**Background**

A maker of small humanoid robots needs one rotary joint actuator module for hips, waist and shoulders. It is bolted between two links and holds its own motor, reducer, angle sensing and drive electronics. About 1,500 are needed a year.

**Goals**

- 20 N m rated, enough for 6.8 kg on a 0.3 m link, and 80 N m peak for one second.
- A top speed of 260 rpm from a 48 V battery.
- Endless rotation, with the output angle known at switch-on, without a homing move.
- The link can be pushed back by hand, and lost motion at the output is at most 20 arcmin.
- A 5 mm cable for the next joint passes through the axis.
- Electronics and motor can be replaced with the module still on its link.
- Mass 810 g. Factory cost at most €400.

**Constraints**

- At most 105 mm in diameter and 80 mm long, output included.
- The fixed link has sixteen M3 screws on an 89.5 mm circle and a 77 mm pilot bore. The moving link has a 38 mm pilot bore, eight M4 screws and four 4 mm dowels on a 30 mm circle.
- The moving link may tilt the output with 80 N m.
- The harness uses XT30 (2+2) plugs for power and CAN, and runs from joint to joint. Technicians also need USB-C, programming, serial and spare CAN connections, and a visible status lamp.
- Indoor, dry use at 0 to 40 °C. Lubricant must stay out of the electronics and off the links.
- The maker has printing, sheet metal, CNC machining and assembly in house. Its suppliers cover castings, forgings, mouldings, extrusions, gears, heat treatment, grinding, anodising, circuit boards and catalogue parts.

# The design

## What the link asks of the joint

The payload sets the rating: 6.8 kg × 9.81 × 0.3 m = 20 N m. The peak is four times that for a second, so it sizes teeth, pins and current; the rating sizes the heat path. The tilting moment sizes the output bearing. Heights below count from the mounting face.

## Choosing the ratio

| Option | At the brief's limits | Result |
|---|---|---|
| Strain wave, 50:1 | 260 × 50 = 13,000 rpm at the motor | too fast, costly |
| One planetary stage, 8:1 | 80 / (8 × 0.95) = 10.5 N m from the motor | nearly twice the motor |
| Two planetary stages, 4:1 each | 5.6 N m and 4,160 rpm | chosen |

With 90 % efficiency, 16 × 1.4 N m gives 20.2 N m and 16 × 5.6 N m gives 80.6 N m. Both stages have 18-tooth suns and planets and a fixed 54-tooth ring.

## Fitting motor and gears into 80 mm

An inner rotor puts the winding against the outer barrel, where its heat can leave. An outer rotor would put a turning bell and an air gap in that path. The bought frameless motor has an 83 mm stator in an 86 mm barrel.

The rotor's two bearings sit inside the motor, under a bell-shaped hub. If the winding began behind the rear bearing, at 44.6 mm instead of 27, the joint would grow from 68.8 to 86.4 mm.

The motor gives 0.0875 N m/A, so 1.4 N m takes 16 A at the crest. Peak torque takes 64 A, or about 72 A with saturation, against 100 A transistors and an 80 A motor plug. The back EMF at 4,160 rpm is 0.0875 / 1.5 × √3 × 436 rad/s = 44 V, which leaves 4 V of the bus.

## Carrying 80 N m through the teeth

Each second-stage pin takes 80 / (4 × 0.018) = 1,110 N and each mesh half of that. Module 1 with an 8 mm face gives a root stress of about 556 / (8 × 1 × 0.31) = 224 MPa. Module 0.8 would give about 350 MPa, and three planets 299 MPa. Case-hardened 16MnCr5 bears about 430 MPa at the root, but only 0.7 of that, 300 MPa, in planets, whose teeth bend both ways; 224 MPa leaves a third for uneven sharing. The first stage carries a quarter of the torque, so three planets of module 0.8 do: 231 / (6 × 0.8 × 0.31) = 155 MPa.

A back plate holds the far ends of the second pins. It is reamed together with its carrier, and four dowels pass its share to the carrier's posts.

The rings and the partition that closes the gear space pass 75 N m to the housing. Two 3 mm dowels on a 72 mm circle could take all of it at 1,040 N each: 147 MPa of shear in the hardened pins, and 39 MPa on average in the housing's holes. The thin barrel sees only the motor's 5.6 N m.

## One bearing for the tilting link

Two 7 mm ball bearings with centres 15 mm apart need 22 mm of length. One 8 mm crossed roller bearing needs 14 mm less, and the pair would make the joint 82.8 mm long. Its tilt rating is 6.17 kN × 57.2 / 2 = 176 N m. The second ring gear's foot clamps its outer ring, and a screwed ring clamps the inner one. Its seals also close the output side.

## Knowing the angle at switch-on

A motor sensor alone leaves at least 16 possible output positions. A sensor at the output would need wires past the gears. Instead, a tube rises from the output carrier through both suns and brings a ring magnet to the drive board. Its 6 mm bore is also the cable way. A second magnet ring on the rotor hub commutates the motor.

## Materials and processes at 1,500 a year

Die-cast shells would need dies paid for by small numbers, and their seats and threads would still be machined. The cost aim therefore favours turning and milling from bar.

| Pieces | Material | Process | What it asks of the shape |
|---|---|---|---|
| Housing, end plate, partition, clamp ring | aluminium 6061-T6 | turn, mill | coaxial seats |
| Cover, port sill | aluminium 6061-T6 | mill | round inside corners |
| Output carrier, back plate, planet keeper, rotor hub | aluminium 7075-T6 | turn, mill; hub broached | carrier and back plate reamed as a pair |
| Suns, planets | case-hardening steel 16MnCr5 | turn, hob, harden, grind, hone flanks | hob run-out |
| Ring gears, first carrier | alloy steel 42CrMo4 | turn, mill, broach; rings hardened and ground | open ends for the broach |
| Hollow shaft | stainless steel 303 | turn, grind | plain diameters |
| Light window | PC | mould | 1° draft |
| Drive board | FR4 | etch, place, solder | sockets at the edge |
| Thermal pad | silicone | die-cut | flat outline |

The first ring is 0.1 mm tight in the aluminium partition. Warming by 100 K loosens it by 11 × 10⁻⁶ × 50 × 100 = 0.055 mm, so 0.045 mm remains, or 0.016 mm at the loose end of the H6 and h5 tolerances. Three key pins back up the fit.

Motor, bearings, needle cages, pins, magnets, sockets and screws are bought.

## Wires that never cross the moving joint

Three phase leads and two thermistor leads rise past the board's edge to plugs. Two power sockets face opposite ways, wired through for the next joint. The four small ports stand together on one side. A soft pad takes the transistors' heat to a rib in the cover.

## Building and servicing from the rear

1. The output carrier and its bearing go into the housing from above, then the second ring gear, planets and back plate.
2. The partition is built at the bench with the first stage, rotor and grease, then lowered on and screwed down.
3. The stator slides in, guided by the housing before it meets the magnets.
4. Hollow shaft, end plate, port sill, board, plugs, pad and cover follow.

The reverse order reaches board and stator without touching the link screws.

## Check against the brief

| Target | Verdict |
|---|---|
| 20 N m rated, 6.8 kg at 0.3 m | To be tested on a link; 20.2 N m by calculation at 90 % efficiency. The bare case is estimated to warm by 78 K, so at 40 °C it exceeds the 110 °C cut-back. The link must carry off more than 32 W × (1 − 48 / 78) = 12.3 W while the joint holds still, so that the winding stays below the peak's 88 °C: it is hotter than the case, and the guard costs cooling. At 250 rpm gears, bearings and seals add 10 % of 22.4 N m × 26.2 rad/s = 59 W, which the link must take too when the motion lasts |
| 80 N m for 1 s | To be tested; 80.6 N m by calculation. About 650 W in 76 g of copper is 22 K a second, so the winding must start below 88 °C |
| 260 rpm | To be tested; expected lightly loaded, about 250 rpm at rated torque |
| Endless turning, angle at switch-on | Missed with a cable through the axis: the joint itself has no stop, but the cable twists and limits the turns. Does the buyer want a slip ring there, with its length and cost? Without one, stops on the robot's links must keep the joint, driven or limp, under one turn and within the twist that the cable bears. Calibration of the angle to be tested |
| Pushed back by hand | To be tested: measure the torque that turns the unpowered output, where the motor's cogging and drag arrive 16-fold |
| 20 arcmin | To be tested; tooth play gives 8.1 + 10.1 / 4 = 10.6, about 13 with needle play |
| 5 mm cable | Met by the 6 mm bore; check it after the shaft is pressed in |
| 105 × 80 mm | Met without the guard: 95.5 mm over the ears, 68.8 mm long, or 69.7 mm with the cover's screw heads; the guard, and a slip ring if one is wanted, must fit in the 9.5 mm of diameter and 10.3 mm of length that are left |
| 80 N m tilt | Met by calculation: bearing factor 2.2; clamp screws 4 × 80 / (12 × 0.045) = 593 N each, the output's M4 screws 4 × 80 / (8 × 0.030) = 1,333 N each. Tightened to 70 % of the proof load of class 8.8, they hold 1,100 N (countersunk M2.5) and 3,500 N (M4) |
| Link interfaces | Met by sixteen M3 threads on 89.5 mm with a 77 mm pilot, and eight M4 threads and four 4 mm dowel holes on 30 mm, but the output's 38 mm pilot offers only 0.7 mm of length between its chamfer and the clamp ring; the dowels have to help locate the link |
| Harness, service ports, lamp | Met by two XT30 (2+2) sockets and one each for USB-C, programming, serial and CAN; the lamp stands on the board, 1.2 mm under the foot of the cover's light window |
| Service on the link | Met for board and stator while no cable runs through the axis; one there has to be drawn out first, and an XT30 plug does not pass the 6 mm bore; the robot's harness therefore gets an in-line connector whose contacts pass the bore singly, as the joints' sockets take only XT30. To be tested for the rotor: it comes out with the partition, after the pressed hollow shaft has been drawn |
| 810 g | Missed: about 0.90 kg estimated, 11 % over, and the guard adds to it. Shells and steel rings weigh only about 270 g by volume, with walls of 1.2 to 2.4 mm, and cannot lose that much: would the buyer take 0.90 kg and the guard? |
| Lubricant contained | To be tested; the 0.26 mm gap round the hollow shaft ends at a sealed bearing, as a shielded one would let grease creep past |
| €400 | Not costed: machining times and suppliers' prices at 1,500 a year, guard included, must be added up before release; machined shells, a bought motor and one output bearing serve it |

Trade-offs I accept:

- The open ports keep out neither dust nor water, so the joint suits only the indoor, dry use of the brief. Its grease is rated from −40 °C, well below the 0 °C asked.
- At the 30 A limit, peak torque is available only up to about 84 rpm: (1,440 − 650) W / 5.6 N m / 16 = 8.8 rad/s.

## A limp link and a hot case bar release

- There is no brake, so the joint goes limp without power and drops its load. The robot's controller must bring the robot to rest on a support before it cuts the power; as a blown fuse gives no warning, people must stay out of the robot's fall unless a hoist holds it.
- The bare case can reach 40 + 78 = 118 °C and burn skin, so a case that is safe to touch is missed. A vented plastic guard must cover it, which costs cooling. Still to be worked out are air slots that keep fingertips off the metal, openings for the power plugs, ports, lamp and cable, and the room beside a slip ring. A trial must show how much warmer the winding then gets.
- Chained joints share the first socket's 15 A, 30 A peak. The robot's controller must keep to that, backed by a slow 15 A fuse.

What the robot has to provide goes into the fitting instructions that come with each joint: rest on a support before the power is cut, clear room or a hoist, the link stops, the heat that the link must carry off, the in-line connector of a cable through the axis, the current limit and the fuse. The model that follows has neither the guard nor a slip ring. Guard, fuse, heat path and the robot's safeguards against a fall hold up its release.

design.py (build123d, millimetres) builds the pieces and their assembly, and ends with product, the parts list, where each made piece names the folder of its shop programs. Its other words: bodies: what moves as one, the first standing still; joins: how the copies of a body hold; joints: a tree, each at 0 in the pose drawn; couples: gears, screws, belts and cables; cables: drawn only; order: each copy with the way it comes from, and how far; show: about six seconds of the product at work; stands: false if it is held, hung or bolted down; mounted: what a wall, door or bench holds; part_of: the larger machine; yearly: how many are made in a year; spec: the ratings, loads, sizes and flows of such a product; drives: what moves each axis; tools: tool points with their payload; tolerances: datums, sizes and fits that matter, by piece. Part 1 of 2:

FILE: design.py
import math

from build123d import *


# Levels (_Z) count up from the mounting face. The small ports look along +x, the power sockets along +y and -y.
LEAD = 0.3  # lead-in chamfer
TOOTH_LEAD = 0.6  # on the ends of the teeth, which slide into mesh
PRESS = 0.02  # a pressed shaft is so much over its hole
FIRM_PRESS, HUB_PRESS = 0.04, 0.05  # and so much in a bored or broached seat; the rotor hub's square has more, as it runs hot
BEARING_PRESS = 0.01  # an N7 seat is so much under its bearing
BEARING_SLIP = 0.01  # a journal that slides into its bearing is so much under the bore
SLIP = 0.03  # a pilot is so much under its bore
SNUG = 0.02  # and one that centres gears or the motor so much
NIP = 0.1  # a clamped part stands so far proud of its seat, so that the screws squeeze it
BOND, ELASTIC_BOND = 0.05, 0.1  # play of a glued seat; the encoders' magnets lie in elastic adhesive, which takes up the metal's growth
TAP_DRILL = {2: 1.6, 2.5: 2.05, 3: 2.5, 4: 3.3}
PITCH = {2: 0.4, 2.5: 0.45, 3: 0.5, 4: 0.7}
CLEAR = {2: 2.2, 2.5: 2.7, 3: 3.2}
SUNK_HEAD = {2: 4.48, 2.5: 5.6}  # ISO 10642
CAP_HEAD = {2: 3.8, 3: 5.5}  # ISO 4762
SINK = 0.1  # a countersunk head lies so far under the face

# Housing
BARREL_D, HOUSING_H = 86, 44
RIM_D, RIM_Z = 86.6, 40
FLANGE_D, FLANGE_ROOT_D, FLANGE_T = 95, 87, 6.5
LOBES, ROOT_FILLET = 8, 1.6
BOLT_PCD, FLANGE_HOLES = 89.5, 16
EARS, EAR_D, EAR_ANGLE = 8, 6, 22.5
INDEX_ANGLE, INDEX_Z0, INDEX_Z1, INDEX_BALL, INDEX_DEEP = 2, 10, 36.5, 3.175, 0.3  # index groove in the barrel
PILOT_D, PILOT_H = 77, 1.5  # centres the joint in its link
WALL_D, WALL_TOP_Z, STATOR_STOP_D = 83.4, 27, 81
LIP_D, LIP_T, LIP_FOOT_D, WEB_Z = 61, 2.5, 67, 7.5  # the lip under the output bearing
RECESS_PCD, RECESS_W, RECESS_Z = 80.6, 3.2, 5  # lightens the mounting face
SPOT_FACE_D = 4  # where a hole meets the lip's cone

# Output bearing, sealed on both sides: 6.17 kN static, so 176 N m of tilt. The joint peaks at 80 N m
CROSS_D, CROSS_OD, CROSS_B, CROSS_Z, CROSS_PITCH, CROSS_ROLLER = 50, 66, 8, -1.5, 57.2, 3.5
CROSS_TOP_Z = CROSS_Z + CROSS_B
CROSS_SHOULDER_D, SEAL_SUNK = 53.5, 0.4
CROSS_NIP = 0.02  # the second ring gear clamps the outer ring; its foot is ground to suit the step from web to outer ring, measured with the bearing in its own housing
CLAMP_T, CLAMP_PCD, CLAMP_SCREWS, CLAMP_THREAD = 3, 45, 12, 6

# Output face and carrier
OUTPUT_D, OUTPUT_H, OUTPUT_PCD, OUTPUT_RECESS_D = 38, 5.5, 30, 22
OUTPUT_SCREWS, OUTPUT_THREAD, OUTPUT_DOWELS, OUTPUT_DOWEL_D, OUTPUT_DOWEL_DEEP = 8, 6.5, 4, 4, 5
CARRIER_TOP_Z, CAGE_D, CAGE_BORE = 8, 49, 34
POST_PCD, POST_SPREAD, POST_THREAD, POST_DOWEL_L = 43, 7, 6, 8  # each post has a screw and a dowel, so many degrees from its middle
PLANET_ROOM = 0.5
BACK_D, BACK_T, BACK_BORE = 49.8, 3, 27

# Gears: both stages have the same teeth and a fixed ring
SUN_TEETH, PLANET_TEETH, RING_TEETH, PRESSURE_ANGLE = 18, 18, 54, 20
STAGE_RATIO = 1 + RING_TEETH / SUN_TEETH
THINNING = 0.015  # of each tooth of suns and planets: 0.03 of backlash in their mesh; the maker hones the hardened flanks
RING_THINNING = 0.04  # of each tooth of the rings: 0.055 of backlash, which leaves room for the shrink fit and the warm carrier; 13 arcmin at the output with the needles' play
RING_ADDENDUM = 0.8
MODULE_1, PLANETS_1, FACE_1, PIN_1, PIN_1_L, NEEDLE_1, SHIM_1 = 0.8, 3, 7, 4, 14, 7, 10
MODULE_2, PLANETS_2, FACE_2, PIN_2, PIN_2_L, NEEDLE_2, SHIM_2 = 1, 4, 8, 6, 18, 9, 12
ORBIT_1 = MODULE_1 * (SUN_TEETH + PLANET_TEETH) / 2
ORBIT_2 = MODULE_2 * (SUN_TEETH + PLANET_TEETH) / 2
SHIM_T, END_PLAY, RUN_GAP = 0.5, 0.1, 0.5
RACE_PLAY = 0.01  # a planet's bore is so much over its needle cage, which runs on an m6 pin
PLANET_2_Z = CARRIER_TOP_Z + SHIM_T
BACK_Z = PLANET_2_Z + FACE_2 + SHIM_T + END_PLAY
PIN_2_Z = BACK_Z + BACK_T - END_PLAY - PIN_2_L
CARRIER_1_Z, CARRIER_1_T, CARRIER_1_HUB, CARRIER_1_EYE, CARRIER_1_EAR = BACK_Z + BACK_T + RUN_GAP, 4, 23, 9, 6.4
PLANET_1_Z = CARRIER_1_Z + CARRIER_1_T + SHIM_T
KEEPER_Z, KEEPER_T, KEEPER_D, KEEPER_BORE = PLANET_1_Z + FACE_1 + SHIM_T + END_PLAY, 2, 36, 22.4
KEEPER_LEG_PCD, KEEPER_LEG_D, KEEPER_THREAD = 28, 5, 5  # the legs set the first planets' end play
THRUST_D, THRUST_OD, THRUST_T, THRUST_SUNK = 8, 13, 1, 0.7  # the washer between the two suns
SPLINE_D, SPLINE_BORE = 18, 16.6  # the second sun's teeth, topped, are its spline
SUN_2_BORE, SUN_2_HOLLOW = 8, 11
RING_2_D, RING_2_RELIEF, RING_2_FOOT_T = 61, 57, 1.8
LUG_Z, LUG_T = WEB_Z + CROSS_NIP, 2.5
LUG_PCD, LUG_D, LUG_FILLET, LUG_SCREWS, LUG_DOWELS = 72, 5.8, 2.5, 8, 2
DOWEL_D, DOWEL_L = 3, 14
RING_1_Z, RING_1_H = PLANET_1_Z + SHIM_T, FACE_1 - 2 * SHIM_T
RING_1_D, KEY_PCD, KEY_PINS, KEY_D, KEY_L = 50, 50.2, 3, 2, 10  # the key pins lie half in the partition and half in the ring
RING_1_PRESS = 0.1  # the ring is shrunk into the warmed partition, and stays tight up to the motor's cut-off temperature
GREASE_BORE, GREASE_H = 40, 3  # the charge, as it is laid in round the first carrier

# Ball bearings as bore, outside, width, and their levels
B6701, MR117 = (12, 18, 4), (7, 11, 3)
JOURNAL = B6701[0] + BEARING_PRESS / 2  # k5
PILOT_JOURNAL, ROD_JOURNAL = B6701[0] - BEARING_SLIP, MR117[0] - BEARING_SLIP
INNER_ABUT_D, OUTER_ABUT_D = 13.6, 16.4  # shoulders for a 6701's two rings
PILOT_BEARING_Z, FRONT_BEARING_Z, REAR_BEARING_Z, ROD_BEARING_Z = CARRIER_TOP_Z - B6701[2], KEEPER_Z + SHIM_T, 40.6, 48.8
WAVE_OD, WAVE_ID, WAVE_T, WAVE_H, WAVE_SET = 17.7, 15, 0.25, 0.5, 0.5  # the washer is WAVE_SET higher than its room

# Partition
PARTITION_Z, PARTITION_T, PARTITION_WALL = LUG_Z + LUG_T, 2.5, 1.2
NECK_BORE, LEDGE_BORE, DOME_BORE, BOSS_D = 51.6, 46, 38, 21.4
DOME_Z = KEEPER_Z + KEEPER_T + RUN_GAP

# Frameless motor, rotor hub and first sun
STATOR_D, STATOR_BORE, STACK, STATOR_TOP_Z = 83, 66, 12, 42
STATOR_Z = STATOR_TOP_Z - STACK
STATOR_KEY_D, STATOR_KEY_H = 4.8, 0.7  # a round rib on the laminations, in a groove of the bore
SLOTS, POLES, AIR_GAP, YOKE, TOOTH_W, SHOE, SLOT_MOUTH = 24, 28, 0.4, 1.7, 3.4, 0.7, 1.8
COIL_T, COIL_END = 2.5, 3
ROTOR_BORE, MAGNET_T, MAGNET_GAP = 58.4, 1.5, 0.8
HUB_WALL, HUB_RIM_Z, HUB_STOP_D, HUB_BOSS_D, HUB_ROOF_T = 1.2, 36.5, 60.2, 15, 1.4
HUB_WINDOWS, HUB_WINDOW_D, HUB_WINDOW_PCD = 12, 6, 49
SQUARE_AF, SQUARE_D, SQUARE_LEAD, SUN_1_BORE = 9.8, 10.8, 0.8, 7.5

# Hollow shaft and encoders
ROD_D, ROD_BORE, ROD_Z, ROD_TOP_Z, COLLAR_D, COLLAR_T = 7, 6, -0.6, 60, 7.9, 0.5
JOINT_MAGNET_D, JOINT_MAGNET_H, JOINT_MAGNET_Z, JOINT_TRACK = 10, 4, 52.6, 7.8  # read from the side: 98 by 41 mT at its sensor, 4 mT at the other
POLE_RING_D, POLE_RING_BORE, POLE_RING_H, POLE_RIM_T, POLE_RIM_H = 40, 34, 1.5, 0.8, 1
POLE_TRACK = POLE_RING_D / 2  # over the outer edge the field turns in the chip's plane: 48 by 62 mT

# End plate
PLATE_T, PLATE_TOP_Z, COVER_D = 4, 56, 81
ROOM_D = 78  # inside of plate and cover
SPIGOT_D, SPIGOT_BORE, SPIGOT_TOP_Z, POST_Z = STATOR_D - 0.1, 80.4, 46.5, 48.4  # the spigot clamps the stator
POST_W, BOARD_PCD, CUTTER_R = 4.8, 59, 2.5

# Cover
COVER_EDGE_Z, COVER_TOP_Z, COVER_FLAT_D = 61.8, 63.3, 69
COVER_SLOPE = (COVER_TOP_Z - COVER_EDGE_Z) / (COVER_D - COVER_FLAT_D) * 2
DISH_D, DISH_DEEP, MOUTH_D, MOUTH_ROUND = 23.5, 0.9, 7.6, 1.2  # the funnel of the cable way
GUIDE_D, GUIDE_BORE, GUIDE_TOP_Z = 10.4, 8.2, 60.5  # the boss stands clear round the hollow shaft's end
COVER_SCREWS, COVER_PCD, COVER_SCREW_ANGLE, SPOT_D, SPOT_Z = 4, 73, 45, 4.2, 62.2
NOTCH_W, NOTCH_Y, NOTCH_Z, FACET_Y = 20, 33.3, 52.3, 31
NOTCH_CORNER = 1.6
SKIRT_W, SKIRT_Z, SKIRT_ROUND, SKIRT_PLAY = 23.8, 49.6, 1.5, 0.1
NOTCH_WALL = 0.9
SILL_W, SILL_Z, SILL_H = 46.2, 52, 3.9
SILL_X, SILL_T, SILL_SCREW_X, SILL_SCREW_Y = 31.5, 1.9, 34.2, 4.5
CEILING_Z, VAULT_Z, VAULT_D = 61.3, 62, 67.5
NICHE_Z, NICHE_L, NICHE_W = 62.5, 14, 23  # over the motor's plug
MULLION_X, MULLION_Z = 36, 57  # above the board the wall is thicker between the small ports
PORT_TOP_Z, PROGRAM_FOOT_Z, PROGRAM_TOP_Z = 61.2, 55.2, 60  # the programming window dips into the sill
PORTS = {"program": (-28, 7, 0.75, PROGRAM_TOP_Z), "can": (-10, 9.2, 0.4, PORT_TOP_Z), "serial": (7, 8.2, 0.4, PORT_TOP_Z), "usb": (24, 9.6, 0.75, PORT_TOP_Z)}  # angle, width, corner, top
LIGHT_X, LIGHT_L, LIGHT_W = 30.7, 6.4, 2.6
LIGHT_RIM, LIGHT_RIM_T, LIGHT_STEM, LIGHT_DRAFT, LIGHT_PLAY = 0.7, 1, 2.5, 1, 0.2

# Drive board and what stands on it
BOARD_Z, BOARD_T, BOARD_GAP, BOARD_BORE = 54.9, 1.6, 0.4, 11
LEAD_GAP_X, LEAD_GAP_W = -30.8, 32  # the motor's leads rise past the board's edge
BOARD_TOP_Z = BOARD_Z + BOARD_T
FETS, FET_X, FET_PITCH, FET_L, FET_W, FET_H = 6, -13, 6.2, 6, 5, 1
PAD_L, PAD_W, PAD_T, PAD_R, PAD_SQUEEZE, PAD_RIM, PAD_RIM_H = 37, 6, 2, 1.6, 0.4, 1, 1
PAD_SEAT_Z = BOARD_TOP_Z + FET_H + PAD_T - PAD_SQUEEZE
RIB_Z = PAD_SEAT_Z - PAD_RIM_H
SOCKET_H, LEG_D, LEG_HOLE, SOCKET_BACK = 5.1, 1.5, 1.8, 0.5  # the power sockets stand back from the cover's wall
POWER_W, POWER_L, POWER_Y, POWER_PINS, POWER_LEG_X = 13.4, 9, NOTCH_Y - NOTCH_WALL - SOCKET_BACK, (-3.3, 1.7), -10.3
SIGNAL_Y, SIGNAL_LEG_X, SIGNAL_LEG_D, SIGNAL_HOLE = 5.2, (-9.8, -11.8), 0.6, 0.9
POWER_PLAY, POWER_WINDOW_R = 0.3, 0.8
PHASE_X, PHASE_W, PHASE_L, PHASE_H, PHASE_PITCH, PLUG_L = -25.8, 18, 8, 5.6, 6, 4
BULLET_D, BULLET_L, PHASE_LEG_X, PHASE_LEG_D, PHASE_LEG_HOLE, PHASE_KEY = 4, 5, -6.5, 2.5, 2.8, 1
HEAT_X, HEAT_Y, HEAT_PLUG_L = -29.5, 12.4, 2
BULK_X, BULK_Y, BULK_D, BULK_H, BULK_BASE, BULK_BASE_H = 25.3, 11.6, 10, 10.2, 10.3, 2  # the electrolytic capacitors under the board
PORT_R, USB_AHEAD = 39.9, 0.3  # mouths of the small sockets; the USB socket stands further out, so that its plug seats
WAFERS = {"program": (3, 1, 5, 2.9), "can": (4, 1.25, 8.25, 4.25), "serial": (3, 1.25, 7, 4.25), "heat": (2, 1, 4, 2.9)}  # poles, pitch, width, height
WAFER_L, WAFER_WALL, WAFER_DEEP = 5.5, 0.5, 3
USB_W, USB_H, USB_L, USB_RAISE = 8.94, 3.26, 7.35, 0.8  # USB Type-C receptacle
SENSOR_W, SENSOR_H = 3, 0.9
LAMP_L, LAMP_W, LAMP_H = 2, 1.25, 0.8  # under the light window's stem
PHASE_WIRE, HEAT_WIRE = 2, 0.7
LOCK_WASHER_T = 0.45

UP = (Align.CENTER, Align.CENTER, Align.MIN)
DOWN = (Align.CENTER, Align.CENTER, Align.MAX)
BEHIND = (Align.MAX, Align.CENTER, Align.MIN)


def polar(r, angle):
    return r * math.cos(math.radians(angle)), r * math.sin(math.radians(angle))


def circle_of(pcd, count, start=0):
    return [polar(pcd / 2, start + 360 * k / count) for k in range(count)]


FLANGE_AT = circle_of(BOLT_PCD, FLANGE_HOLES, 180 / FLANGE_HOLES)
EAR_AT = circle_of(BOLT_PCD, EARS, EAR_ANGLE)
CLAMP_AT = circle_of(CLAMP_PCD, CLAMP_SCREWS, 180 / CLAMP_SCREWS)
LUG_SCREW_AT = circle_of(LUG_PCD, LUG_SCREWS, 180 / LUG_SCREWS)
DOWEL_AT = circle_of(LUG_PCD, LUG_DOWELS)
KEY_AT = circle_of(KEY_PCD, KEY_PINS, 180 / KEY_PINS)
PIN_1_AT = circle_of(2 * ORBIT_1, PLANETS_1)
PIN_2_AT = circle_of(2 * ORBIT_2, PLANETS_2)
KEEPER_LEG_AT = circle_of(KEEPER_LEG_PCD, PLANETS_1, 180 / PLANETS_1)
POST_SPREADS = [-POST_SPREAD] + [POST_SPREAD] * (PLANETS_2 - 1)  # on one post screw and dowel change places, so the back plate fits only as it was reamed
POST_SCREW_AT = [polar(POST_PCD / 2, 360 * (k + 0.5) / PLANETS_2 - spread) for k, spread in enumerate(POST_SPREADS)]
POST_DOWEL_AT = [polar(POST_PCD / 2, 360 * (k + 0.5) / PLANETS_2 + spread) for k, spread in enumerate(POST_SPREADS)]
OUTPUT_AT = circle_of(OUTPUT_PCD, OUTPUT_SCREWS, 180 / OUTPUT_SCREWS)
OUTPUT_DOWEL_AT = circle_of(OUTPUT_PCD, OUTPUT_DOWELS, 180 / OUTPUT_DOWELS)
COVER_AT = circle_of(COVER_PCD, COVER_SCREWS, COVER_SCREW_ANGLE)
BOARD_AT = circle_of(BOARD_PCD, COVER_SCREWS, COVER_SCREW_ANGLE)
SILL_AT = [(SILL_SCREW_X, side * SILL_SCREW_Y) for side in (-1, 1)]
FET_Y = [FET_PITCH * (k - (FETS - 1) / 2) for k in range(FETS)]
STATOR_KEY_AT = [(STATOR_KEY_D / 2 - STATOR_D / 2 - STATOR_KEY_H, 0)]
THERMISTOR_ANGLE = 160
THERMISTOR_AT = polar((STATOR_D + STATOR_BORE) / 4 - 1, THERMISTOR_ANGLE)
PHASE_Y = [-PHASE_PITCH, 0, PHASE_PITCH]


def broken(rows):
    """Corners (diameter, z) of a turned outline; a third number chamfers that corner."""
    out = []
    for k, (d, z, *edge) in enumerate(rows):
        if not edge:
            out.append((d, z))
            continue
        for other in (rows[k - 1], rows[(k + 1) % len(rows)]):
            share = edge[0] / math.hypot((other[0] - d) / 2, other[1] - z)
            out.append((d + (other[0] - d) * share, z + (other[1] - z) * share))
    return out


def half_section(rows, base=0):
    """The section to revolve, with the level base at the piece's origin."""
    with BuildSketch(Plane.XZ, mode=Mode.PRIVATE) as section:
        with BuildLine():
            Polyline(*[(d / 2, z - base) for d, z in broken(rows)], close=True)
        make_face()
    return section.sketch


def ring_section(bore, outside, height, inner=LEAD, outer=LEAD):
    inner, outer = (inner,) if inner else (), (outer,) if outer else ()
    return half_section([(bore, 0, *inner), (outside, 0, *outer), (outside, height, *outer), (bore, height, *inner)])


def eared(d, rows, root, z=0):
    """A disc with round ears that are blended into it; each row is a pitch circle, a count, the first angle and an ear's diameter."""
    with BuildSketch(Plane.XY.offset(z), mode=Mode.PRIVATE) as outline:
        Circle(d / 2)
        for pcd, count, start, ear in rows:
            with PolarLocations(pcd / 2, count, start):
                Circle(ear / 2)
                Rectangle((pcd - d + ear) / 2, ear, align=(Align.MAX, Align.CENTER))
        offset(amount=root, kind=Kind.ARC)
        offset(amount=-root, kind=Kind.ARC)
    return outline.sketch


def ear_outline(d, z=0):
    return eared(d, [(BOLT_PCD, EARS, EAR_ANGLE, EAR_D)], ROOT_FILLET, z)


def flange_outline():
    """Each lobe ends in a round about its two holes."""
    half, width = 180 / FLANGE_HOLES, FLANGE_D - BOLT_PCD
    with BuildSketch(mode=Mode.PRIVATE) as outline:
        Circle(FLANGE_ROOT_D / 2)
        with PolarLocations(0, LOBES):
            SlotArc(Edge.make_circle(BOLT_PCD / 2, start_angle=-half, end_angle=half), width)
        offset(amount=ROOT_FILLET, kind=Kind.ARC)
        offset(amount=-ROOT_FILLET, kind=Kind.ARC)
    return outline.sketch


def half_tooth(module, teeth, r, thinning):
    """Half the angle that an involute tooth takes up at radius r."""
    involute = lambda a: math.tan(a) - a
    alpha, pitch = math.radians(PRESSURE_ANGLE), module * teeth / 2
    at_r = math.acos(min(pitch * math.cos(alpha) / r, 1))
    return math.degrees((math.pi * module / 2 - thinning) / (2 * pitch) + involute(alpha) - involute(at_r))


def toothed(module, teeth, root, tip, thinning, start=0, z=0):
    """Involute teeth between two diameters, the first one centred on the angle start."""
    base = module * teeth / 2 * math.cos(math.radians(PRESSURE_ANGLE))
    foot = max(base, root / 2)
    radii = (foot, foot + 0.4 * (tip / 2 - foot), tip / 2)
    with BuildSketch(Plane.XY.offset(z), mode=Mode.PRIVATE) as outline:
        edges = []
        for k in range(teeth):
            mid, step = start + 360 * k / teeth, 360 / teeth
            on = lambda r, side, at=mid: polar(r, at + side * half_tooth(module, teeth, r, thinning))
            edges += [Edge.make_three_point_arc(*[on(r, side) for r in radii]) for side in (-1, 1)]
            edges.append(Edge.make_three_point_arc(on(tip / 2, -1), polar(tip / 2, mid), on(tip / 2, 1)))
            edges.append(Edge.make_three_point_arc(on(foot, 1), polar(root / 2, mid + step / 2), on(foot, -1, mid + step)))
        add(Face(Wire(edges)))
    return outline.sketch


def spur(module, teeth, z=0):
    return toothed(module, teeth, module * (teeth - 2.5), module * (teeth + 2), THINNING, z=z)


def ring_bore(module):
    return module * (RING_TEETH - 2 * RING_ADDENDUM)


def ring_gaps(module):
    return toothed(module, RING_TEETH, ring_bore(module), module * (RING_TEETH + 2.5), -RING_THINNING, 180 / RING_TEETH)


def spline_hole():
    return toothed(MODULE_2, SUN_TEETH, SPLINE_BORE, SPLINE_D, THINNING)


def sunk_holes(places, size, z, way):
    """Countersunk holes for ISO 10642 screws in the face at z, which looks up (way 1) or down (-1)."""
    with Locations(*[Location((x, y, z), (90 - 90 * way, 0, 0)) for x, y in places]):
        CounterSinkHole(CLEAR[size] / 2, SUNK_HEAD[size] / 2 + SINK, counter_sink_angle=90)


def lead_ins(places, d, z, way):
    with Locations(*[Location((x, y, z), (90 - 90 * way, 0, 0)) for x, y in places]):
        Cone(d / 2 - LEAD, d / 2 + LEAD, 2 * LEAD, align=DOWN, mode=Mode.SUBTRACT)


def holes(places, d, z0, z1):
    with Locations(*[(x, y, z0) for x, y in places]):
        Cylinder(d / 2, z1 - z0, align=UP, mode=Mode.SUBTRACT)


# ---------------------------------------------------------------- shell

LIP_Z, RIM_TOP_Z = CROSS_Z - LIP_T, HOUSING_H - NIP
HOUSING_BELOW = [(PILOT_D, 0), (PILOT_D, -PILOT_H), (LIP_FOOT_D, LIP_Z), (LIP_D, LIP_Z, LEAD)]
HOUSING_BORE = [(STATOR_D, RIM_TOP_Z, LEAD), (STATOR_D, STATOR_Z), (STATOR_STOP_D, STATOR_Z), (STATOR_STOP_D, STATOR_Z - 1), (WALL_D, WALL_TOP_Z),
                (WALL_D, WEB_Z), (CROSS_OD, WEB_Z, LEAD), (CROSS_OD, CROSS_Z), (LIP_D, CROSS_Z)]


def make_housing():
    """Everything goes in and comes out at the top; the keyed stator slides in with thermal paste, and the end plate clamps it."""
    with BuildPart() as housing:
        extrude(flange_outline(), FLANGE_T)
        extrude(ear_outline(RIM_D, RIM_Z), RIM_TOP_Z - RIM_Z)
        holes([(0, 0)], BARREL_D - 1, 0, RIM_TOP_Z)
        revolve(half_section([(BARREL_D, RIM_TOP_Z), (BARREL_D, 0), *HOUSING_BELOW, *HOUSING_BORE[::-1]]), Axis.Z)
        revolve(ring_section(RECESS_PCD - RECESS_W, RECESS_PCD + RECESS_W, RECESS_Z, 0, 0), Axis.Z, mode=Mode.SUBTRACT)
        holes(STATOR_KEY_AT, STATOR_KEY_D, STATOR_Z, RIM_TOP_Z)
        holes(FLANGE_AT, 3, 0, FLANGE_T)  # M3, for the link
        holes(EAR_AT, 3, RIM_Z, RIM_TOP_Z)  # M3
        holes(LUG_SCREW_AT + DOWEL_AT, SPOT_FACE_D, LIP_Z, -PILOT_H)
        holes(LUG_SCREW_AT, 3, -PILOT_H, WEB_Z)  # M3
        holes(DOWEL_AT, DOWEL_D - PRESS, -PILOT_H, WEB_Z)  # the dowels are pressed in from below, flush with their spot faces
        groove = polar(BARREL_D / 2 + INDEX_BALL / 2 - INDEX_DEEP, INDEX_ANGLE)
        with BuildSketch(Plane((*groove, (INDEX_Z0 + INDEX_Z1) / 2), (1, 0, 0), (0, -1, 0))):
            SlotCenterToCenter(INDEX_Z1 - INDEX_Z0, INDEX_BALL, rotation=90)
            split(bisect_by=Plane.YZ)
        revolve(axis=Axis((*groove, 0), (0, 0, 1)), mode=Mode.SUBTRACT)
    return housing.part


SPIGOT_H = HOUSING_H - STATOR_TOP_Z


def plate_room():
    """The opening under the board: it leaves four posts and the ledge of the port sill."""
    with BuildSketch(Plane.XY.offset(POST_Z - HOUSING_H), mode=Mode.PRIVATE) as room:
        Circle(ROOM_D / 2)
        with PolarLocations(BOARD_PCD / 2, COVER_SCREWS, COVER_SCREW_ANGLE):
            Circle(POST_W / 2, mode=Mode.SUBTRACT)
            Rectangle(ROOM_D, POST_W, align=(Align.MIN, Align.CENTER), mode=Mode.SUBTRACT)
        with Locations((SILL_X - RUN_GAP, 0)):
            Rectangle(ROOM_D, ROOM_D, align=(Align.MIN, Align.CENTER), mode=Mode.SUBTRACT)
        offset(amount=-CUTTER_R, kind=Kind.ARC)
        offset(amount=CUTTER_R, kind=Kind.ARC)
    return room.sketch


def skirt_gap(width, z0, z1, plane):
    """A gap in the plate's wall, seen from the side, with round lower corners."""
    with BuildSketch(plane, mode=Mode.PRIVATE) as gap:
        with Locations((0, z0)):
            Rectangle(width, z1 - z0, align=(Align.CENTER, Align.MIN))
        fillet(gap.vertices().group_by(Axis.Y)[0], SKIRT_ROUND)
    return gap.sketch


def skirt_profile(base, above, play=0):
    """The power notch's skirt from the side: round below, and blended into the seam between plate and cover."""
    width, foot, seam = SKIRT_W + 2 * play, SKIRT_Z - play - base, PLATE_TOP_Z - base
    with BuildSketch(Plane.XZ, mode=Mode.PRIVATE) as skirt:
        with Locations((0, foot)):
            Rectangle(width, seam - foot, align=(Align.CENTER, Align.MIN))
        with Locations((0, seam)):
            Rectangle(2 * COVER_D, above, align=(Align.CENTER, Align.MIN))
        fillet([v for v in skirt.vertices() if abs(v.X) < width], SKIRT_ROUND)
    return skirt.sketch


def make_end_plate():
    level = lambda z: z - HOUSING_H
    with BuildPart() as plate:
        extrude(ear_outline(BARREL_D), PLATE_T)
        Cylinder(COVER_D / 2, level(PLATE_TOP_Z), align=UP)
        revolve(half_section([(0, 0), (0, -SPIGOT_H), (SPIGOT_D, -SPIGOT_H, LEAD), (SPIGOT_D, 0)]), Axis.Z)
        holes([(0, 0)], SPIGOT_BORE, -SPIGOT_H, level(SPIGOT_TOP_Z))  # room for the end windings
        holes([(0, 0)], ROOM_D, 0, level(POST_Z))
        holes([(0, 0)], ROOM_D, level(BOARD_Z), level(PLATE_TOP_Z))
        extrude(plate_room(), BOARD_Z - POST_Z, mode=Mode.SUBTRACT)
        with BuildPart(mode=Mode.SUBTRACT):  # gaps for the cover's two skirts
            extrude(skirt_profile(HOUSING_H, 1, SKIRT_PLAY), COVER_D, both=True)
            Box(COVER_D, COVER_D / 2, COVER_D, mode=Mode.SUBTRACT)
        extrude(skirt_gap(SILL_W + 2 * SKIRT_PLAY, level(SILL_Z), level(PLATE_TOP_Z), Plane.YZ.offset(SILL_X - RUN_GAP - CUTTER_R / 2)), COVER_D / 2, mode=Mode.SUBTRACT)
        holes(EAR_AT, CLEAR[3], 0, PLATE_T)
        holes(COVER_AT + BOARD_AT + SILL_AT, 2, 0, level(BOARD_Z))  # M2
    return plate.part


def cover_room(z=0, front=ROOM_D):
    """Inside of the cover, round the backs of the two notches and the four screw bosses."""
    with BuildSketch(Plane.XY.offset(z), mode=Mode.PRIVATE) as room:
        Circle(ROOM_D / 2)
        with PolarLocations(NOTCH_Y - NOTCH_WALL + COVER_D / 4, 2, 90):
            RectangleRounded(COVER_D / 2, SKIRT_W, CUTTER_R, mode=Mode.SUBTRACT)
        with PolarLocations(COVER_PCD / 2, COVER_SCREWS, COVER_SCREW_ANGLE):
            Circle(POST_W / 2, mode=Mode.SUBTRACT)
            Rectangle(ROOM_D, POST_W, align=(Align.MIN, Align.CENTER), mode=Mode.SUBTRACT)
        with Locations((front, 0)):
            Rectangle(ROOM_D, ROOM_D, align=(Align.MIN, Align.CENTER), mode=Mode.SUBTRACT)
        offset(amount=-CUTTER_R, kind=Kind.ARC)
        offset(amount=CUTTER_R, kind=Kind.ARC)
    return room.sketch


def cover_vault(z=0):
    """The ceiling stands higher over the tall sockets, and keeps its thickness under the dish."""
    with BuildSketch(Plane.XY.offset(z), mode=Mode.PRIVATE) as vault:
        Circle(VAULT_D / 2)
        Rectangle(COVER_D, 2 * (NOTCH_Y - NOTCH_WALL), mode=Mode.INTERSECT)
        offset(amount=-CUTTER_R, kind=Kind.ARC)
        offset(amount=CUTTER_R, kind=Kind.ARC)
        add(vault_island(), mode=Mode.SUBTRACT)
    return vault.sketch


def vault_island():
    with BuildSketch(mode=Mode.PRIVATE) as island:
        Circle(DISH_D / 2 + PAD_RIM)
        add(pad_outline(PAD_RIM, FET_X))
        offset(amount=CUTTER_R, kind=Kind.ARC)
        offset(amount=-CUTTER_R, kind=Kind.ARC)
    return island.sketch


def cover_rib(z=0):
    """The rib that takes the transistors' heat, and the boss round the cable way."""
    with BuildSketch(Plane.XY.offset(z), mode=Mode.PRIVATE) as rib:
        Circle(GUIDE_D / 2)
        Rectangle(-FET_X, GUIDE_D, align=(Align.MAX, Align.CENTER))
        add(pad_outline(PAD_RIM, FET_X))
        offset(amount=2 * CUTTER_R, kind=Kind.ARC)
        offset(amount=-2 * CUTTER_R, kind=Kind.ARC)
    return rib.sketch


def cover_niche(z=0):
    with BuildSketch(Plane.XY.offset(z), mode=Mode.PRIVATE) as niche:
        with Locations((FET_X - PAD_W / 2 - PAD_RIM, 0)):
            RectangleRounded(NICHE_L, NICHE_W, CUTTER_R, align=(Align.MAX, Align.CENTER))
    return niche.sketch


def pad_outline(more=0, x=0, z=0):
    with BuildSketch(Plane.XY.offset(z), mode=Mode.PRIVATE) as pad:
        with Locations((x, 0)):
            RectangleRounded(PAD_W + 2 * more, PAD_L + 2 * more, PAD_R + more)
    return pad.sketch


def notch_outline(side, z=0):
    with BuildSketch(Plane.XY.offset(z), mode=Mode.PRIVATE) as notch:
        with Locations((0, side * (NOTCH_Y + NOTCH_W / 4 + 1))):
            RectangleRounded(NOTCH_W, NOTCH_W / 2 + 2, NOTCH_CORNER)
    return notch.sketch


def upright_slot(x, length, width):
    with BuildSketch(mode=Mode.PRIVATE) as slot:
        with Locations((x, 0)):
            SlotOverall(length, width, rotation=90)
    return slot.sketch


def port_plane(angle, z=0):
    """Looks outward through the wall."""
    return Plane((*polar(VAULT_D / 2, angle), z), (*polar(1, angle + 90), 0), (*polar(1, angle), 0))


def make_cover():
    level = lambda z: z - PLATE_TOP_Z
    top, foot = level(COVER_TOP_Z), level(SKIRT_Z)
    with BuildPart() as cover:
        with BuildSketch(Plane.XZ) as section:
            with BuildLine():
                Polyline((MOUTH_D / 2, foot), (COVER_D / 2, foot), (COVER_D / 2, level(COVER_EDGE_Z)), (COVER_FLAT_D / 2, top), (DISH_D / 2, top), (MOUTH_D / 2, top - DISH_DEEP), close=True)
            make_face()
            fillet(section.vertices().group_by(Axis.X)[0].sort_by(Axis.Y)[-1], MOUTH_ROUND)
        revolve(axis=Axis.Z)
        extrude(skirt_profile(PLATE_TOP_Z, COVER_D), COVER_D, both=True, mode=Mode.INTERSECT)
        with Locations(*COVER_AT):  # these stubs centre the cover in the plate
            Cylinder(POST_W / 2, PLATE_TOP_Z - BOARD_Z, align=DOWN)
        with BuildPart(mode=Mode.SUBTRACT):
            extrude(cover_room(foot), MULLION_Z - SKIRT_Z)
            extrude(cover_room(level(MULLION_Z), MULLION_X), CEILING_Z - MULLION_Z)
            extrude(cover_vault(level(CEILING_Z)), VAULT_Z - CEILING_Z)
            extrude(cover_niche(level(VAULT_Z)), NICHE_Z - VAULT_Z)
            extrude(cover_rib(level(RIB_Z)), CEILING_Z - RIB_Z, mode=Mode.SUBTRACT)
        holes([(0, 0)], GUIDE_BORE, level(RIB_Z), level(GUIDE_TOP_Z))
        lead_ins([(0, 0)], GUIDE_BORE, level(RIB_Z), -1)
        extrude(pad_outline(END_PLAY, FET_X, level(RIB_Z)), PAD_RIM_H, mode=Mode.SUBTRACT)
        for side in (-1, 1):
            with BuildSketch(Plane.YZ):  # the bevel runs straight along each notch
                with BuildLine():
                    Polyline((side * FACET_Y, top), (side * COVER_D / 2, top), (side * COVER_D / 2, top - COVER_SLOPE * (COVER_D / 2 - FACET_Y)), close=True)
                make_face()
            extrude(amount=COVER_D, both=True, mode=Mode.SUBTRACT)
            extrude(notch_outline(side, level(NOTCH_Z)), COVER_TOP_Z - NOTCH_Z, mode=Mode.SUBTRACT)
            with BuildSketch(Plane((0, side * NOTCH_Y, level(BOARD_TOP_Z + SOCKET_H / 2)), (1, 0, 0), (0, -side, 0))):
                RectangleRounded(POWER_W + 2 * POWER_PLAY, SOCKET_H + 2 * POWER_PLAY, POWER_WINDOW_R)
            extrude(amount=NOTCH_WALL, mode=Mode.SUBTRACT)
        for angle, width, corner, lintel in PORTS.values():
            with BuildSketch(port_plane(angle)) as window:
                Rectangle(width, level(lintel), align=(Align.CENTER, Align.MIN))
                fillet(window.vertices().group_by(Axis.Y)[-1], corner)
            extrude(amount=COVER_D / 4, mode=Mode.SUBTRACT)
        extrude(upright_slot(LIGHT_X, LIGHT_L, LIGHT_W), top, mode=Mode.SUBTRACT)
        holes(COVER_AT, CLEAR[2], foot, top)
        holes(COVER_AT, SPOT_D, level(SPOT_Z), top)
    return cover.part


def make_port_sill():
    with BuildPart() as sill:
        revolve(half_section([(0, 0), (COVER_D, 0), (COVER_D, SILL_H, LEAD), (ROOM_D, SILL_H), (ROOM_D, SILL_T), (0, SILL_T)]), Axis.Z)
        extrude(skirt_gap(SILL_W, 0, SILL_H, Plane.YZ.offset(SILL_X)), COVER_D / 2, mode=Mode.INTERSECT)
        angle, width, corner, _ = PORTS["program"]
        with BuildSketch(port_plane(angle, PROGRAM_FOOT_Z - SILL_Z)):
            RectangleRounded(width, SILL_H, corner, align=(Align.CENTER, Align.MIN))
        extrude(amount=COVER_D / 4, mode=Mode.SUBTRACT)
        sunk_holes(SILL_AT, 2, SILL_T, 1)
    return sill.part


def make_light_window():
    """Its origin lies on the cover's ceiling."""
    with BuildPart() as window:
        with BuildSketch():
            SlotOverall(LIGHT_L - LIGHT_PLAY, LIGHT_W - LIGHT_PLAY, rotation=90)
        extrude(amount=COVER_TOP_Z - VAULT_Z, taper=LIGHT_DRAFT)
        with BuildSketch():
            SlotOverall(LIGHT_L + 2 * LIGHT_RIM, LIGHT_W + 2 * LIGHT_RIM, rotation=90)
        extrude(amount=-LIGHT_RIM_T, taper=LIGHT_DRAFT)
        with BuildSketch(Plane.XY.offset(-LIGHT_RIM_T)):  # reaches down to the lamp
            SlotOverall(LIGHT_L / 2, LIGHT_W - RUN_GAP, rotation=90)
        extrude(amount=-LIGHT_STEM, taper=LIGHT_DRAFT)
    return window.part


# ---------------------------------------------------------------- output

CLAMP = [(OUTPUT_D + SLIP, CROSS_Z - CLAMP_T, LEAD), (CROSS_SHOULDER_D, CROSS_Z - CLAMP_T, LEAD), (CROSS_SHOULDER_D, CROSS_Z, LEAD), (OUTPUT_D + SLIP, CROSS_Z, LEAD)]


def make_clamp_ring():
    with BuildPart() as ring:
        revolve(half_section(CLAMP), Axis.Z)
        sunk_holes(CLAMP_AT, 2.5, CROSS_Z - CLAMP_T, -1)
    return ring.part


CLAMP_FACE_Z, CARRIER_FLOOR_Z, OUTPUT_RECESS_Z = CROSS_Z + NIP, PILOT_BEARING_Z - RUN_GAP, ROD_Z - 1
CARRIER_OUT = [(OUTPUT_D, -OUTPUT_H, LEAD), (OUTPUT_D, CLAMP_FACE_Z), (CROSS_D - SNUG, CLAMP_FACE_Z, LEAD), (CROSS_D - SNUG, CROSS_TOP_Z), (CROSS_SHOULDER_D, CROSS_TOP_Z), (CROSS_SHOULDER_D, CARRIER_TOP_Z)]
CARRIER_IN = [(CAGE_BORE, BACK_Z), (CAGE_BORE, CARRIER_TOP_Z), (B6701[1] - BEARING_PRESS, CARRIER_TOP_Z, LEAD), (B6701[1] - BEARING_PRESS, PILOT_BEARING_Z), (OUTER_ABUT_D, PILOT_BEARING_Z),
              (OUTER_ABUT_D, CARRIER_FLOOR_Z), (ROD_JOURNAL - FIRM_PRESS, CARRIER_FLOOR_Z, LEAD), (ROD_JOURNAL - FIRM_PRESS, ROD_Z), (ROD_BORE, ROD_Z)]
CARRIER_RECESS = [(ROD_BORE, OUTPUT_RECESS_Z, RUN_GAP), (OUTPUT_RECESS_D, OUTPUT_RECESS_Z), (OUTPUT_RECESS_D, -OUTPUT_H, LEAD)]
PLANET_POCKET_D = MODULE_2 * (PLANET_TEETH + 2) + 2 * PLANET_ROOM
REAM_STOCK, REAM_END = 0.2, 0.5  # a blind reamed hole ends in a step on the drilled diameter, which a pin's chamfer passes


def reamed_holes(places, d, z, floor):
    """Blind holes with a lead-in and a flat floor."""
    way = 1 if z > floor else -1
    holes(places, d, *sorted((z, floor + way * REAM_END)))
    holes(places, round(d - REAM_STOCK, 1), *sorted((z, floor)))
    lead_ins(places, d, z, way)


def make_output_carrier():
    """Output flange and the cage of the second planets: a 38 h7 pilot, eight M4 threads and four 4 H7 dowel holes on a 30 circle."""
    with BuildPart() as carrier:
        revolve(half_section([*CARRIER_OUT, (CAGE_D, CARRIER_TOP_Z), (CAGE_D, BACK_Z, LEAD), *CARRIER_IN, *CARRIER_RECESS]), Axis.Z)
        holes(PIN_2_AT, PLANET_POCKET_D, CARRIER_TOP_Z, BACK_Z)
        reamed_holes(PIN_2_AT, PIN_2 - PRESS, CARRIER_TOP_Z, PIN_2_Z)
        reamed_holes(POST_DOWEL_AT, DOWEL_D - PRESS, BACK_Z, BACK_Z - POST_THREAD)
        holes(POST_SCREW_AT, 2.5, BACK_Z - POST_THREAD, BACK_Z)
        holes(POST_SCREW_AT, TAP_DRILL[2.5], BACK_Z - POST_THREAD - 3 * PITCH[2.5], BACK_Z)
        holes(CLAMP_AT, 2.5, CLAMP_FACE_Z, CLAMP_FACE_Z + CLAMP_THREAD)  # blind, so that no grease gets out
        holes(CLAMP_AT, TAP_DRILL[2.5], CLAMP_FACE_Z, CLAMP_FACE_Z + CLAMP_THREAD + 2 * PITCH[2.5])
        holes(OUTPUT_AT, 4, -OUTPUT_H, OUTPUT_THREAD - OUTPUT_H)
        holes(OUTPUT_AT, TAP_DRILL[4], -OUTPUT_H, OUTPUT_THREAD + 2 * PITCH[4] - OUTPUT_H)
        reamed_holes(OUTPUT_DOWEL_AT, OUTPUT_DOWEL_D, -OUTPUT_H, OUTPUT_DOWEL_DEEP + REAM_END - OUTPUT_H)
    return carrier.part


def make_back_plate():
    """Four dowels, pressed in flush with its top, pass its share of the torque to the posts. It is screwed on its carrier while the pin and dowel holes of both are reamed, and the two stay a pair."""
    with BuildPart() as plate:
        revolve(ring_section(BACK_BORE, BACK_D, BACK_T), Axis.Z)
        holes(PIN_2_AT, PIN_2 + PRESS, 0, BACK_T)
        lead_ins(PIN_2_AT, PIN_2, 0, -1)
        holes(POST_DOWEL_AT, DOWEL_D - PRESS, 0, BACK_T)
        lead_ins(POST_DOWEL_AT, DOWEL_D, BACK_T, 1)
        sunk_holes(POST_SCREW_AT, 2.5, BACK_T, 1)
    return plate.part


# ---------------------------------------------------------------- reducer


def planet(module, face, bore):
    with BuildPart() as gear:
        extrude(spur(module, PLANET_TEETH), face)
        revolve(ring_section(bore, module * (PLANET_TEETH + 2), face, outer=TOOTH_LEAD), Axis.Z, mode=Mode.INTERSECT)
    return gear.part


def make_first_planet():
    return planet(MODULE_1, FACE_1, NEEDLE_1 + RACE_PLAY)


def make_second_planet():
    return planet(MODULE_2, FACE_2, NEEDLE_2 + RACE_PLAY)


def make_first_ring():
    """Its three grooves find the key pins before the press grips."""
    with BuildPart() as ring:
        revolve(ring_section(ring_bore(MODULE_1), RING_1_D + RING_1_PRESS, RING_1_H, inner=TOOTH_LEAD), Axis.Z)
        extrude(ring_gaps(MODULE_1), RING_1_H, mode=Mode.SUBTRACT)
        holes(KEY_AT, KEY_D + SNUG, 0, RING_1_H)
    return ring.part


def lug_outline(root_d, z=0):
    return eared(root_d, [(LUG_PCD, LUG_SCREWS, 180 / LUG_SCREWS, LUG_D), (LUG_PCD, LUG_DOWELS, 0, LUG_D)], LUG_FILLET, z)


RING_2_TOP_Z = PLANET_2_Z + FACE_2
RING_2_IN = [(ring_bore(MODULE_2), RING_2_TOP_Z, TOOTH_LEAD), (ring_bore(MODULE_2), PLANET_2_Z, TOOTH_LEAD), (RING_2_RELIEF, PLANET_2_Z), (RING_2_RELIEF, CROSS_TOP_Z + RUN_GAP),
             (LIP_D, CROSS_TOP_Z + RUN_GAP), (LIP_D, CROSS_TOP_Z)]
RING_2_OUT = [(CROSS_OD - SNUG, CROSS_TOP_Z, LEAD), (CROSS_OD - SNUG, LUG_Z), (RING_2_D - SNUG, LUG_Z), (RING_2_D - SNUG, RING_2_TOP_Z, LEAD)]


def make_second_ring():
    """Its foot centres it in the output bearing's seat, and holds the bearing down."""
    level = lambda z: z - CROSS_TOP_Z
    with BuildPart() as ring:
        extrude(lug_outline(CROSS_OD + 2 * LEAD, level(LUG_Z)), RING_2_FOOT_T - level(LUG_Z))
        extrude(lug_outline(RING_2_D + 2 * LEAD, level(LUG_Z)), LUG_T)
        holes([(0, 0)], RING_2_D - 1, 0, level(RING_2_TOP_Z))
        revolve(half_section([*RING_2_IN, *RING_2_OUT], CROSS_TOP_Z), Axis.Z)
        extrude(ring_gaps(MODULE_2), level(RING_2_TOP_Z), mode=Mode.SUBTRACT)
        holes(LUG_SCREW_AT, CLEAR[3], 0, level(RING_2_TOP_Z))
        holes(DOWEL_AT, DOWEL_D + PRESS, 0, level(RING_2_TOP_Z))
    return ring.part


SUN_2_TOP_Z = CARRIER_1_Z + CARRIER_1_T
SUN_2_TIP_D = MODULE_2 * (SUN_TEETH + 2)
SUN_2_OUT = [(PILOT_JOURNAL, PILOT_BEARING_Z, LEAD), (PILOT_JOURNAL, CARRIER_TOP_Z), (INNER_ABUT_D, CARRIER_TOP_Z), (INNER_ABUT_D, PLANET_2_Z), (SUN_2_TIP_D, PLANET_2_Z, TOOTH_LEAD),
             (SUN_2_TIP_D, CARRIER_1_Z), (SPLINE_D + FIRM_PRESS, CARRIER_1_Z), (SPLINE_D + FIRM_PRESS, SUN_2_TOP_Z, LEAD)]
SUN_2_HOLLOW_Z, THRUST_Z, THRUST_SEAT_D = PLANET_2_Z + 2, SUN_2_TOP_Z - THRUST_SUNK, THRUST_OD + END_PLAY
DRILL_POINT = 140

def make_second_sun():
    cone = (SUN_2_HOLLOW - SUN_2_BORE) / 2 / math.tan(math.radians(DRILL_POINT / 2))
    inside = [(THRUST_SEAT_D, SUN_2_TOP_Z), (THRUST_SEAT_D, THRUST_Z), (SUN_2_HOLLOW, THRUST_Z), (SUN_2_HOLLOW, SUN_2_HOLLOW_Z), (SUN_2_BORE, SUN_2_HOLLOW_Z - cone), (SUN_2_BORE, PILOT_BEARING_Z)]
    with BuildPart() as sun:
        revolve(half_section([*SUN_2_OUT, *inside], PILOT_BEARING_Z), Axis.Z)
        extrude(spur(MODULE_2, SUN_TEETH), SUN_2_TOP_Z, mode=Mode.INTERSECT)
    return sun.part


def carrier_outline():
    return eared(CARRIER_1_HUB, [(2 * ORBIT_1, PLANETS_1, 0, CARRIER_1_EYE), (KEEPER_LEG_PCD, PLANETS_1, 180 / PLANETS_1, CARRIER_1_EAR)], CUTTER_R)


def make_first_carrier():
    """The pins are pressed down to the press's table, flush with its underside."""
    with BuildPart() as carrier:
        extrude(carrier_outline(), CARRIER_1_T)
        extrude(spline_hole(), CARRIER_1_T, mode=Mode.SUBTRACT)
        holes(PIN_1_AT, PIN_1 - PRESS, 0, CARRIER_1_T)
        lead_ins(PIN_1_AT, PIN_1, CARRIER_1_T, 1)
        sunk_holes(KEEPER_LEG_AT, 2, 0, -1)
    return carrier.part


KEEPER_LEG_H = KEEPER_Z - SUN_2_TOP_Z


def make_planet_keeper():
    """Slides on to the pins, and is screwed down on its three legs."""
    with BuildPart() as keeper:
        revolve(half_section([(KEEPER_BORE, 0), (KEEPER_D, 0), (KEEPER_D, KEEPER_T, LEAD), (KEEPER_BORE, KEEPER_T, LEAD)]), Axis.Z)
        with Locations(*KEEPER_LEG_AT):
            Cylinder(KEEPER_LEG_D / 2, KEEPER_LEG_H, align=DOWN)
        holes(KEEPER_LEG_AT, 2, -KEEPER_LEG_H, KEEPER_THREAD - KEEPER_LEG_H)
        holes(KEEPER_LEG_AT, TAP_DRILL[2], -KEEPER_LEG_H, KEEPER_THREAD + 3 * PITCH[2] - KEEPER_LEG_H)
        holes(PIN_1_AT, PIN_1 + PRESS, 0, KEEPER_T)
        lead_ins(PIN_1_AT, PIN_1, 0, -1)
    return keeper.part


HUB_Z, SUN_1_TOP_Z = REAR_BEARING_Z + B6701[2], ROD_BEARING_Z - LEAD
SUN_1_TEETH_Z = PLANET_1_Z + FACE_1 + SHIM_T
SUN_1_TIP_D = MODULE_1 * (SUN_TEETH + 2)
SUN_1_OUT = [(SUN_1_TIP_D, PLANET_1_Z, TOOTH_LEAD), (SUN_1_TIP_D, SUN_1_TEETH_Z), (INNER_ABUT_D, SUN_1_TEETH_Z), (INNER_ABUT_D, FRONT_BEARING_Z), (JOURNAL, FRONT_BEARING_Z),
             (JOURNAL, HUB_Z, LEAD), (SQUARE_D + HUB_PRESS, HUB_Z), (SQUARE_D + HUB_PRESS, SUN_1_TOP_Z, SQUARE_LEAD)]


def square_drive(over=0, z=0):
    with BuildSketch(Plane.XY.offset(z), mode=Mode.PRIVATE) as square:
        Rectangle(SQUARE_AF + over, SQUARE_AF + over)
        Circle((SQUARE_D + over) / 2, mode=Mode.INTERSECT)
    return square.sketch


def make_first_sun():
    """The rotor's shaft too: one ground journal carries both bearings, and the hub is pressed on a square that is tight on its flats and corners."""
    level = lambda z: z - PLANET_1_Z
    with BuildPart() as sun:
        extrude(spur(MODULE_1, SUN_TEETH), level(HUB_Z))
        extrude(square_drive(HUB_PRESS, level(HUB_Z)), SUN_1_TOP_Z - HUB_Z)
        revolve(half_section([(SUN_1_BORE, PLANET_1_Z), *SUN_1_OUT, (SUN_1_BORE, SUN_1_TOP_Z, LEAD)], PLANET_1_Z), Axis.Z, mode=Mode.INTERSECT)
    return sun.part


RING_1_TOP_Z, WAVE_Z = RING_1_Z + RING_1_H, FRONT_BEARING_Z + B6701[2]
KEY_TOP_Z, NECK_TOP_Z, PARTITION_FLANGE_Z = FRONT_BEARING_Z + PARTITION_WALL, RING_1_Z - 2, PARTITION_Z + PARTITION_T
CUP_D, NECK_D, DOME_D = (bore + 2 * PARTITION_WALL for bore in (RING_2_D, NECK_BORE, DOME_BORE))
PARTITION_IN = [(RING_2_D, PARTITION_Z, LEAD), (RING_2_D, BACK_Z), (NECK_BORE, BACK_Z, LEAD), (NECK_BORE, NECK_TOP_Z), (RING_1_D, RING_1_Z), (RING_1_D, RING_1_TOP_Z), (LEDGE_BORE, RING_1_TOP_Z),
                (LEDGE_BORE, FRONT_BEARING_Z)]
PARTITION_DOME = [(DOME_BORE, FRONT_BEARING_Z), (DOME_BORE, DOME_Z), (BOSS_D, DOME_Z), (BOSS_D, FRONT_BEARING_Z)]
PARTITION_SEATS = [(B6701[1], FRONT_BEARING_Z, LEAD), (B6701[1], WAVE_Z + WAVE_H), (OUTER_ABUT_D, WAVE_Z + WAVE_H), (OUTER_ABUT_D, REAR_BEARING_Z), (B6701[1], REAR_BEARING_Z), (B6701[1], HUB_Z, LEAD)]
PARTITION_OUT = [(BOSS_D, HUB_Z), (BOSS_D, DOME_Z + PARTITION_WALL), (DOME_D, DOME_Z + PARTITION_WALL), (DOME_D, KEY_TOP_Z), (NECK_D, KEY_TOP_Z), (NECK_D, BACK_Z + PARTITION_WALL),
                 (CUP_D, BACK_Z + PARTITION_WALL), (CUP_D, PARTITION_FLANGE_Z)]


def make_partition():
    """Closes the gear space. Its pilot, the first ring's seat and both seats of the rotor's bearings are bored in one chucking."""
    level = lambda z: z - PARTITION_Z
    with BuildPart() as partition:
        extrude(lug_outline(CUP_D + 2 * LEAD), PARTITION_T)
        holes([(0, 0)], CUP_D - 1, 0, PARTITION_T)
        revolve(half_section([*PARTITION_IN, *PARTITION_DOME, *PARTITION_SEATS, *PARTITION_OUT, (CUP_D, PARTITION_Z)], PARTITION_Z), Axis.Z)
        holes(LUG_SCREW_AT, CLEAR[3], 0, PARTITION_T)
        holes(DOWEL_AT, DOWEL_D + PRESS, 0, PARTITION_T)
        holes(KEY_AT, KEY_D - PRESS, level(KEY_TOP_Z - KEY_L - 1), level(KEY_TOP_Z))  # the pins are pressed in from above, flush
    return partition.part


# ---------------------------------------------------------------- motor and encoders

HUB_TOP_Z, HUB_WEB_Z = ROD_BEARING_Z + MR117[2], STATOR_TOP_Z + HUB_WALL
HUB_ROOF_Z, POLE_RIM_Z = HUB_TOP_Z - HUB_ROOF_T, HUB_TOP_Z + POLE_RIM_H
DRUM_D = POLE_RING_D + 2 * POLE_RIM_T
DRUM_BORE, HUB_RIM_BORE = DRUM_D - 2 * HUB_WALL, ROTOR_BORE - 2 * HUB_WALL
HUB_WINDOW_AT = circle_of(HUB_WINDOW_PCD, HUB_WINDOWS)
HUB_BOSS = [(INNER_ABUT_D, HUB_Z), (INNER_ABUT_D, HUB_Z + RUN_GAP), (HUB_BOSS_D, HUB_Z + RUN_GAP), (HUB_BOSS_D, HUB_ROOF_Z), (DRUM_BORE, HUB_ROOF_Z)]
HUB_BELOW = [(DRUM_BORE, STATOR_TOP_Z), (HUB_RIM_BORE, STATOR_TOP_Z), (HUB_RIM_BORE, HUB_RIM_Z)]
HUB_RIM = [(ROTOR_BORE - SLIP, HUB_RIM_Z, LEAD), (ROTOR_BORE - SLIP, STATOR_TOP_Z), (HUB_STOP_D, STATOR_TOP_Z)]
HUB_ABOVE = [(HUB_STOP_D, HUB_WEB_Z), (DRUM_D, HUB_WEB_Z), (DRUM_D, POLE_RIM_Z)]
HUB_BORE = [(POLE_RING_D + ELASTIC_BOND, POLE_RIM_Z, LEAD), (POLE_RING_D + ELASTIC_BOND, HUB_TOP_Z), (MR117[1] - BEARING_PRESS, HUB_TOP_Z, LEAD), (MR117[1] - BEARING_PRESS, ROD_BEARING_Z),
            (SQUARE_AF, ROD_BEARING_Z), (SQUARE_AF, HUB_Z)]


def make_rotor_hub():
    """A bell over the bearings. It is pressed on at the bench, with the sun standing on the press's table; a rim holds the encoder ring from outside."""
    with BuildPart() as hub:
        revolve(half_section([*HUB_BOSS, *HUB_BELOW, *HUB_RIM, *HUB_ABOVE, *HUB_BORE], HUB_Z), Axis.Z)
        extrude(square_drive(), ROD_BEARING_Z - HUB_Z, mode=Mode.SUBTRACT)
        holes(HUB_WINDOW_AT, HUB_WINDOW_D, STATOR_TOP_Z - HUB_Z, HUB_WEB_Z - HUB_Z)
    return hub.part


COLLAR_Z = JOINT_MAGNET_Z - COLLAR_T
ROD = [(ROD_BORE, ROD_Z), (ROD_JOURNAL, ROD_Z, LEAD), (ROD_JOURNAL, COLLAR_Z), (COLLAR_D, COLLAR_Z), (COLLAR_D, JOINT_MAGNET_Z), (ROD_D, JOINT_MAGNET_Z), (ROD_D, ROD_TOP_Z), (ROD_BORE, ROD_TOP_Z, LEAD)]


def make_encoder_rod():
    """The hollow shaft: the next joint's cable runs in its bore, and it brings the output's angle up to the board. It goes in after the rotor, and is drawn out by its free end."""
    with BuildPart() as rod:
        revolve(half_section(ROD, ROD_Z), Axis.Z)
    return rod.part


TOOTH_ROOT_R, SHOE_R = STATOR_D / 2 - YOKE, STATOR_BORE / 2 + SHOE
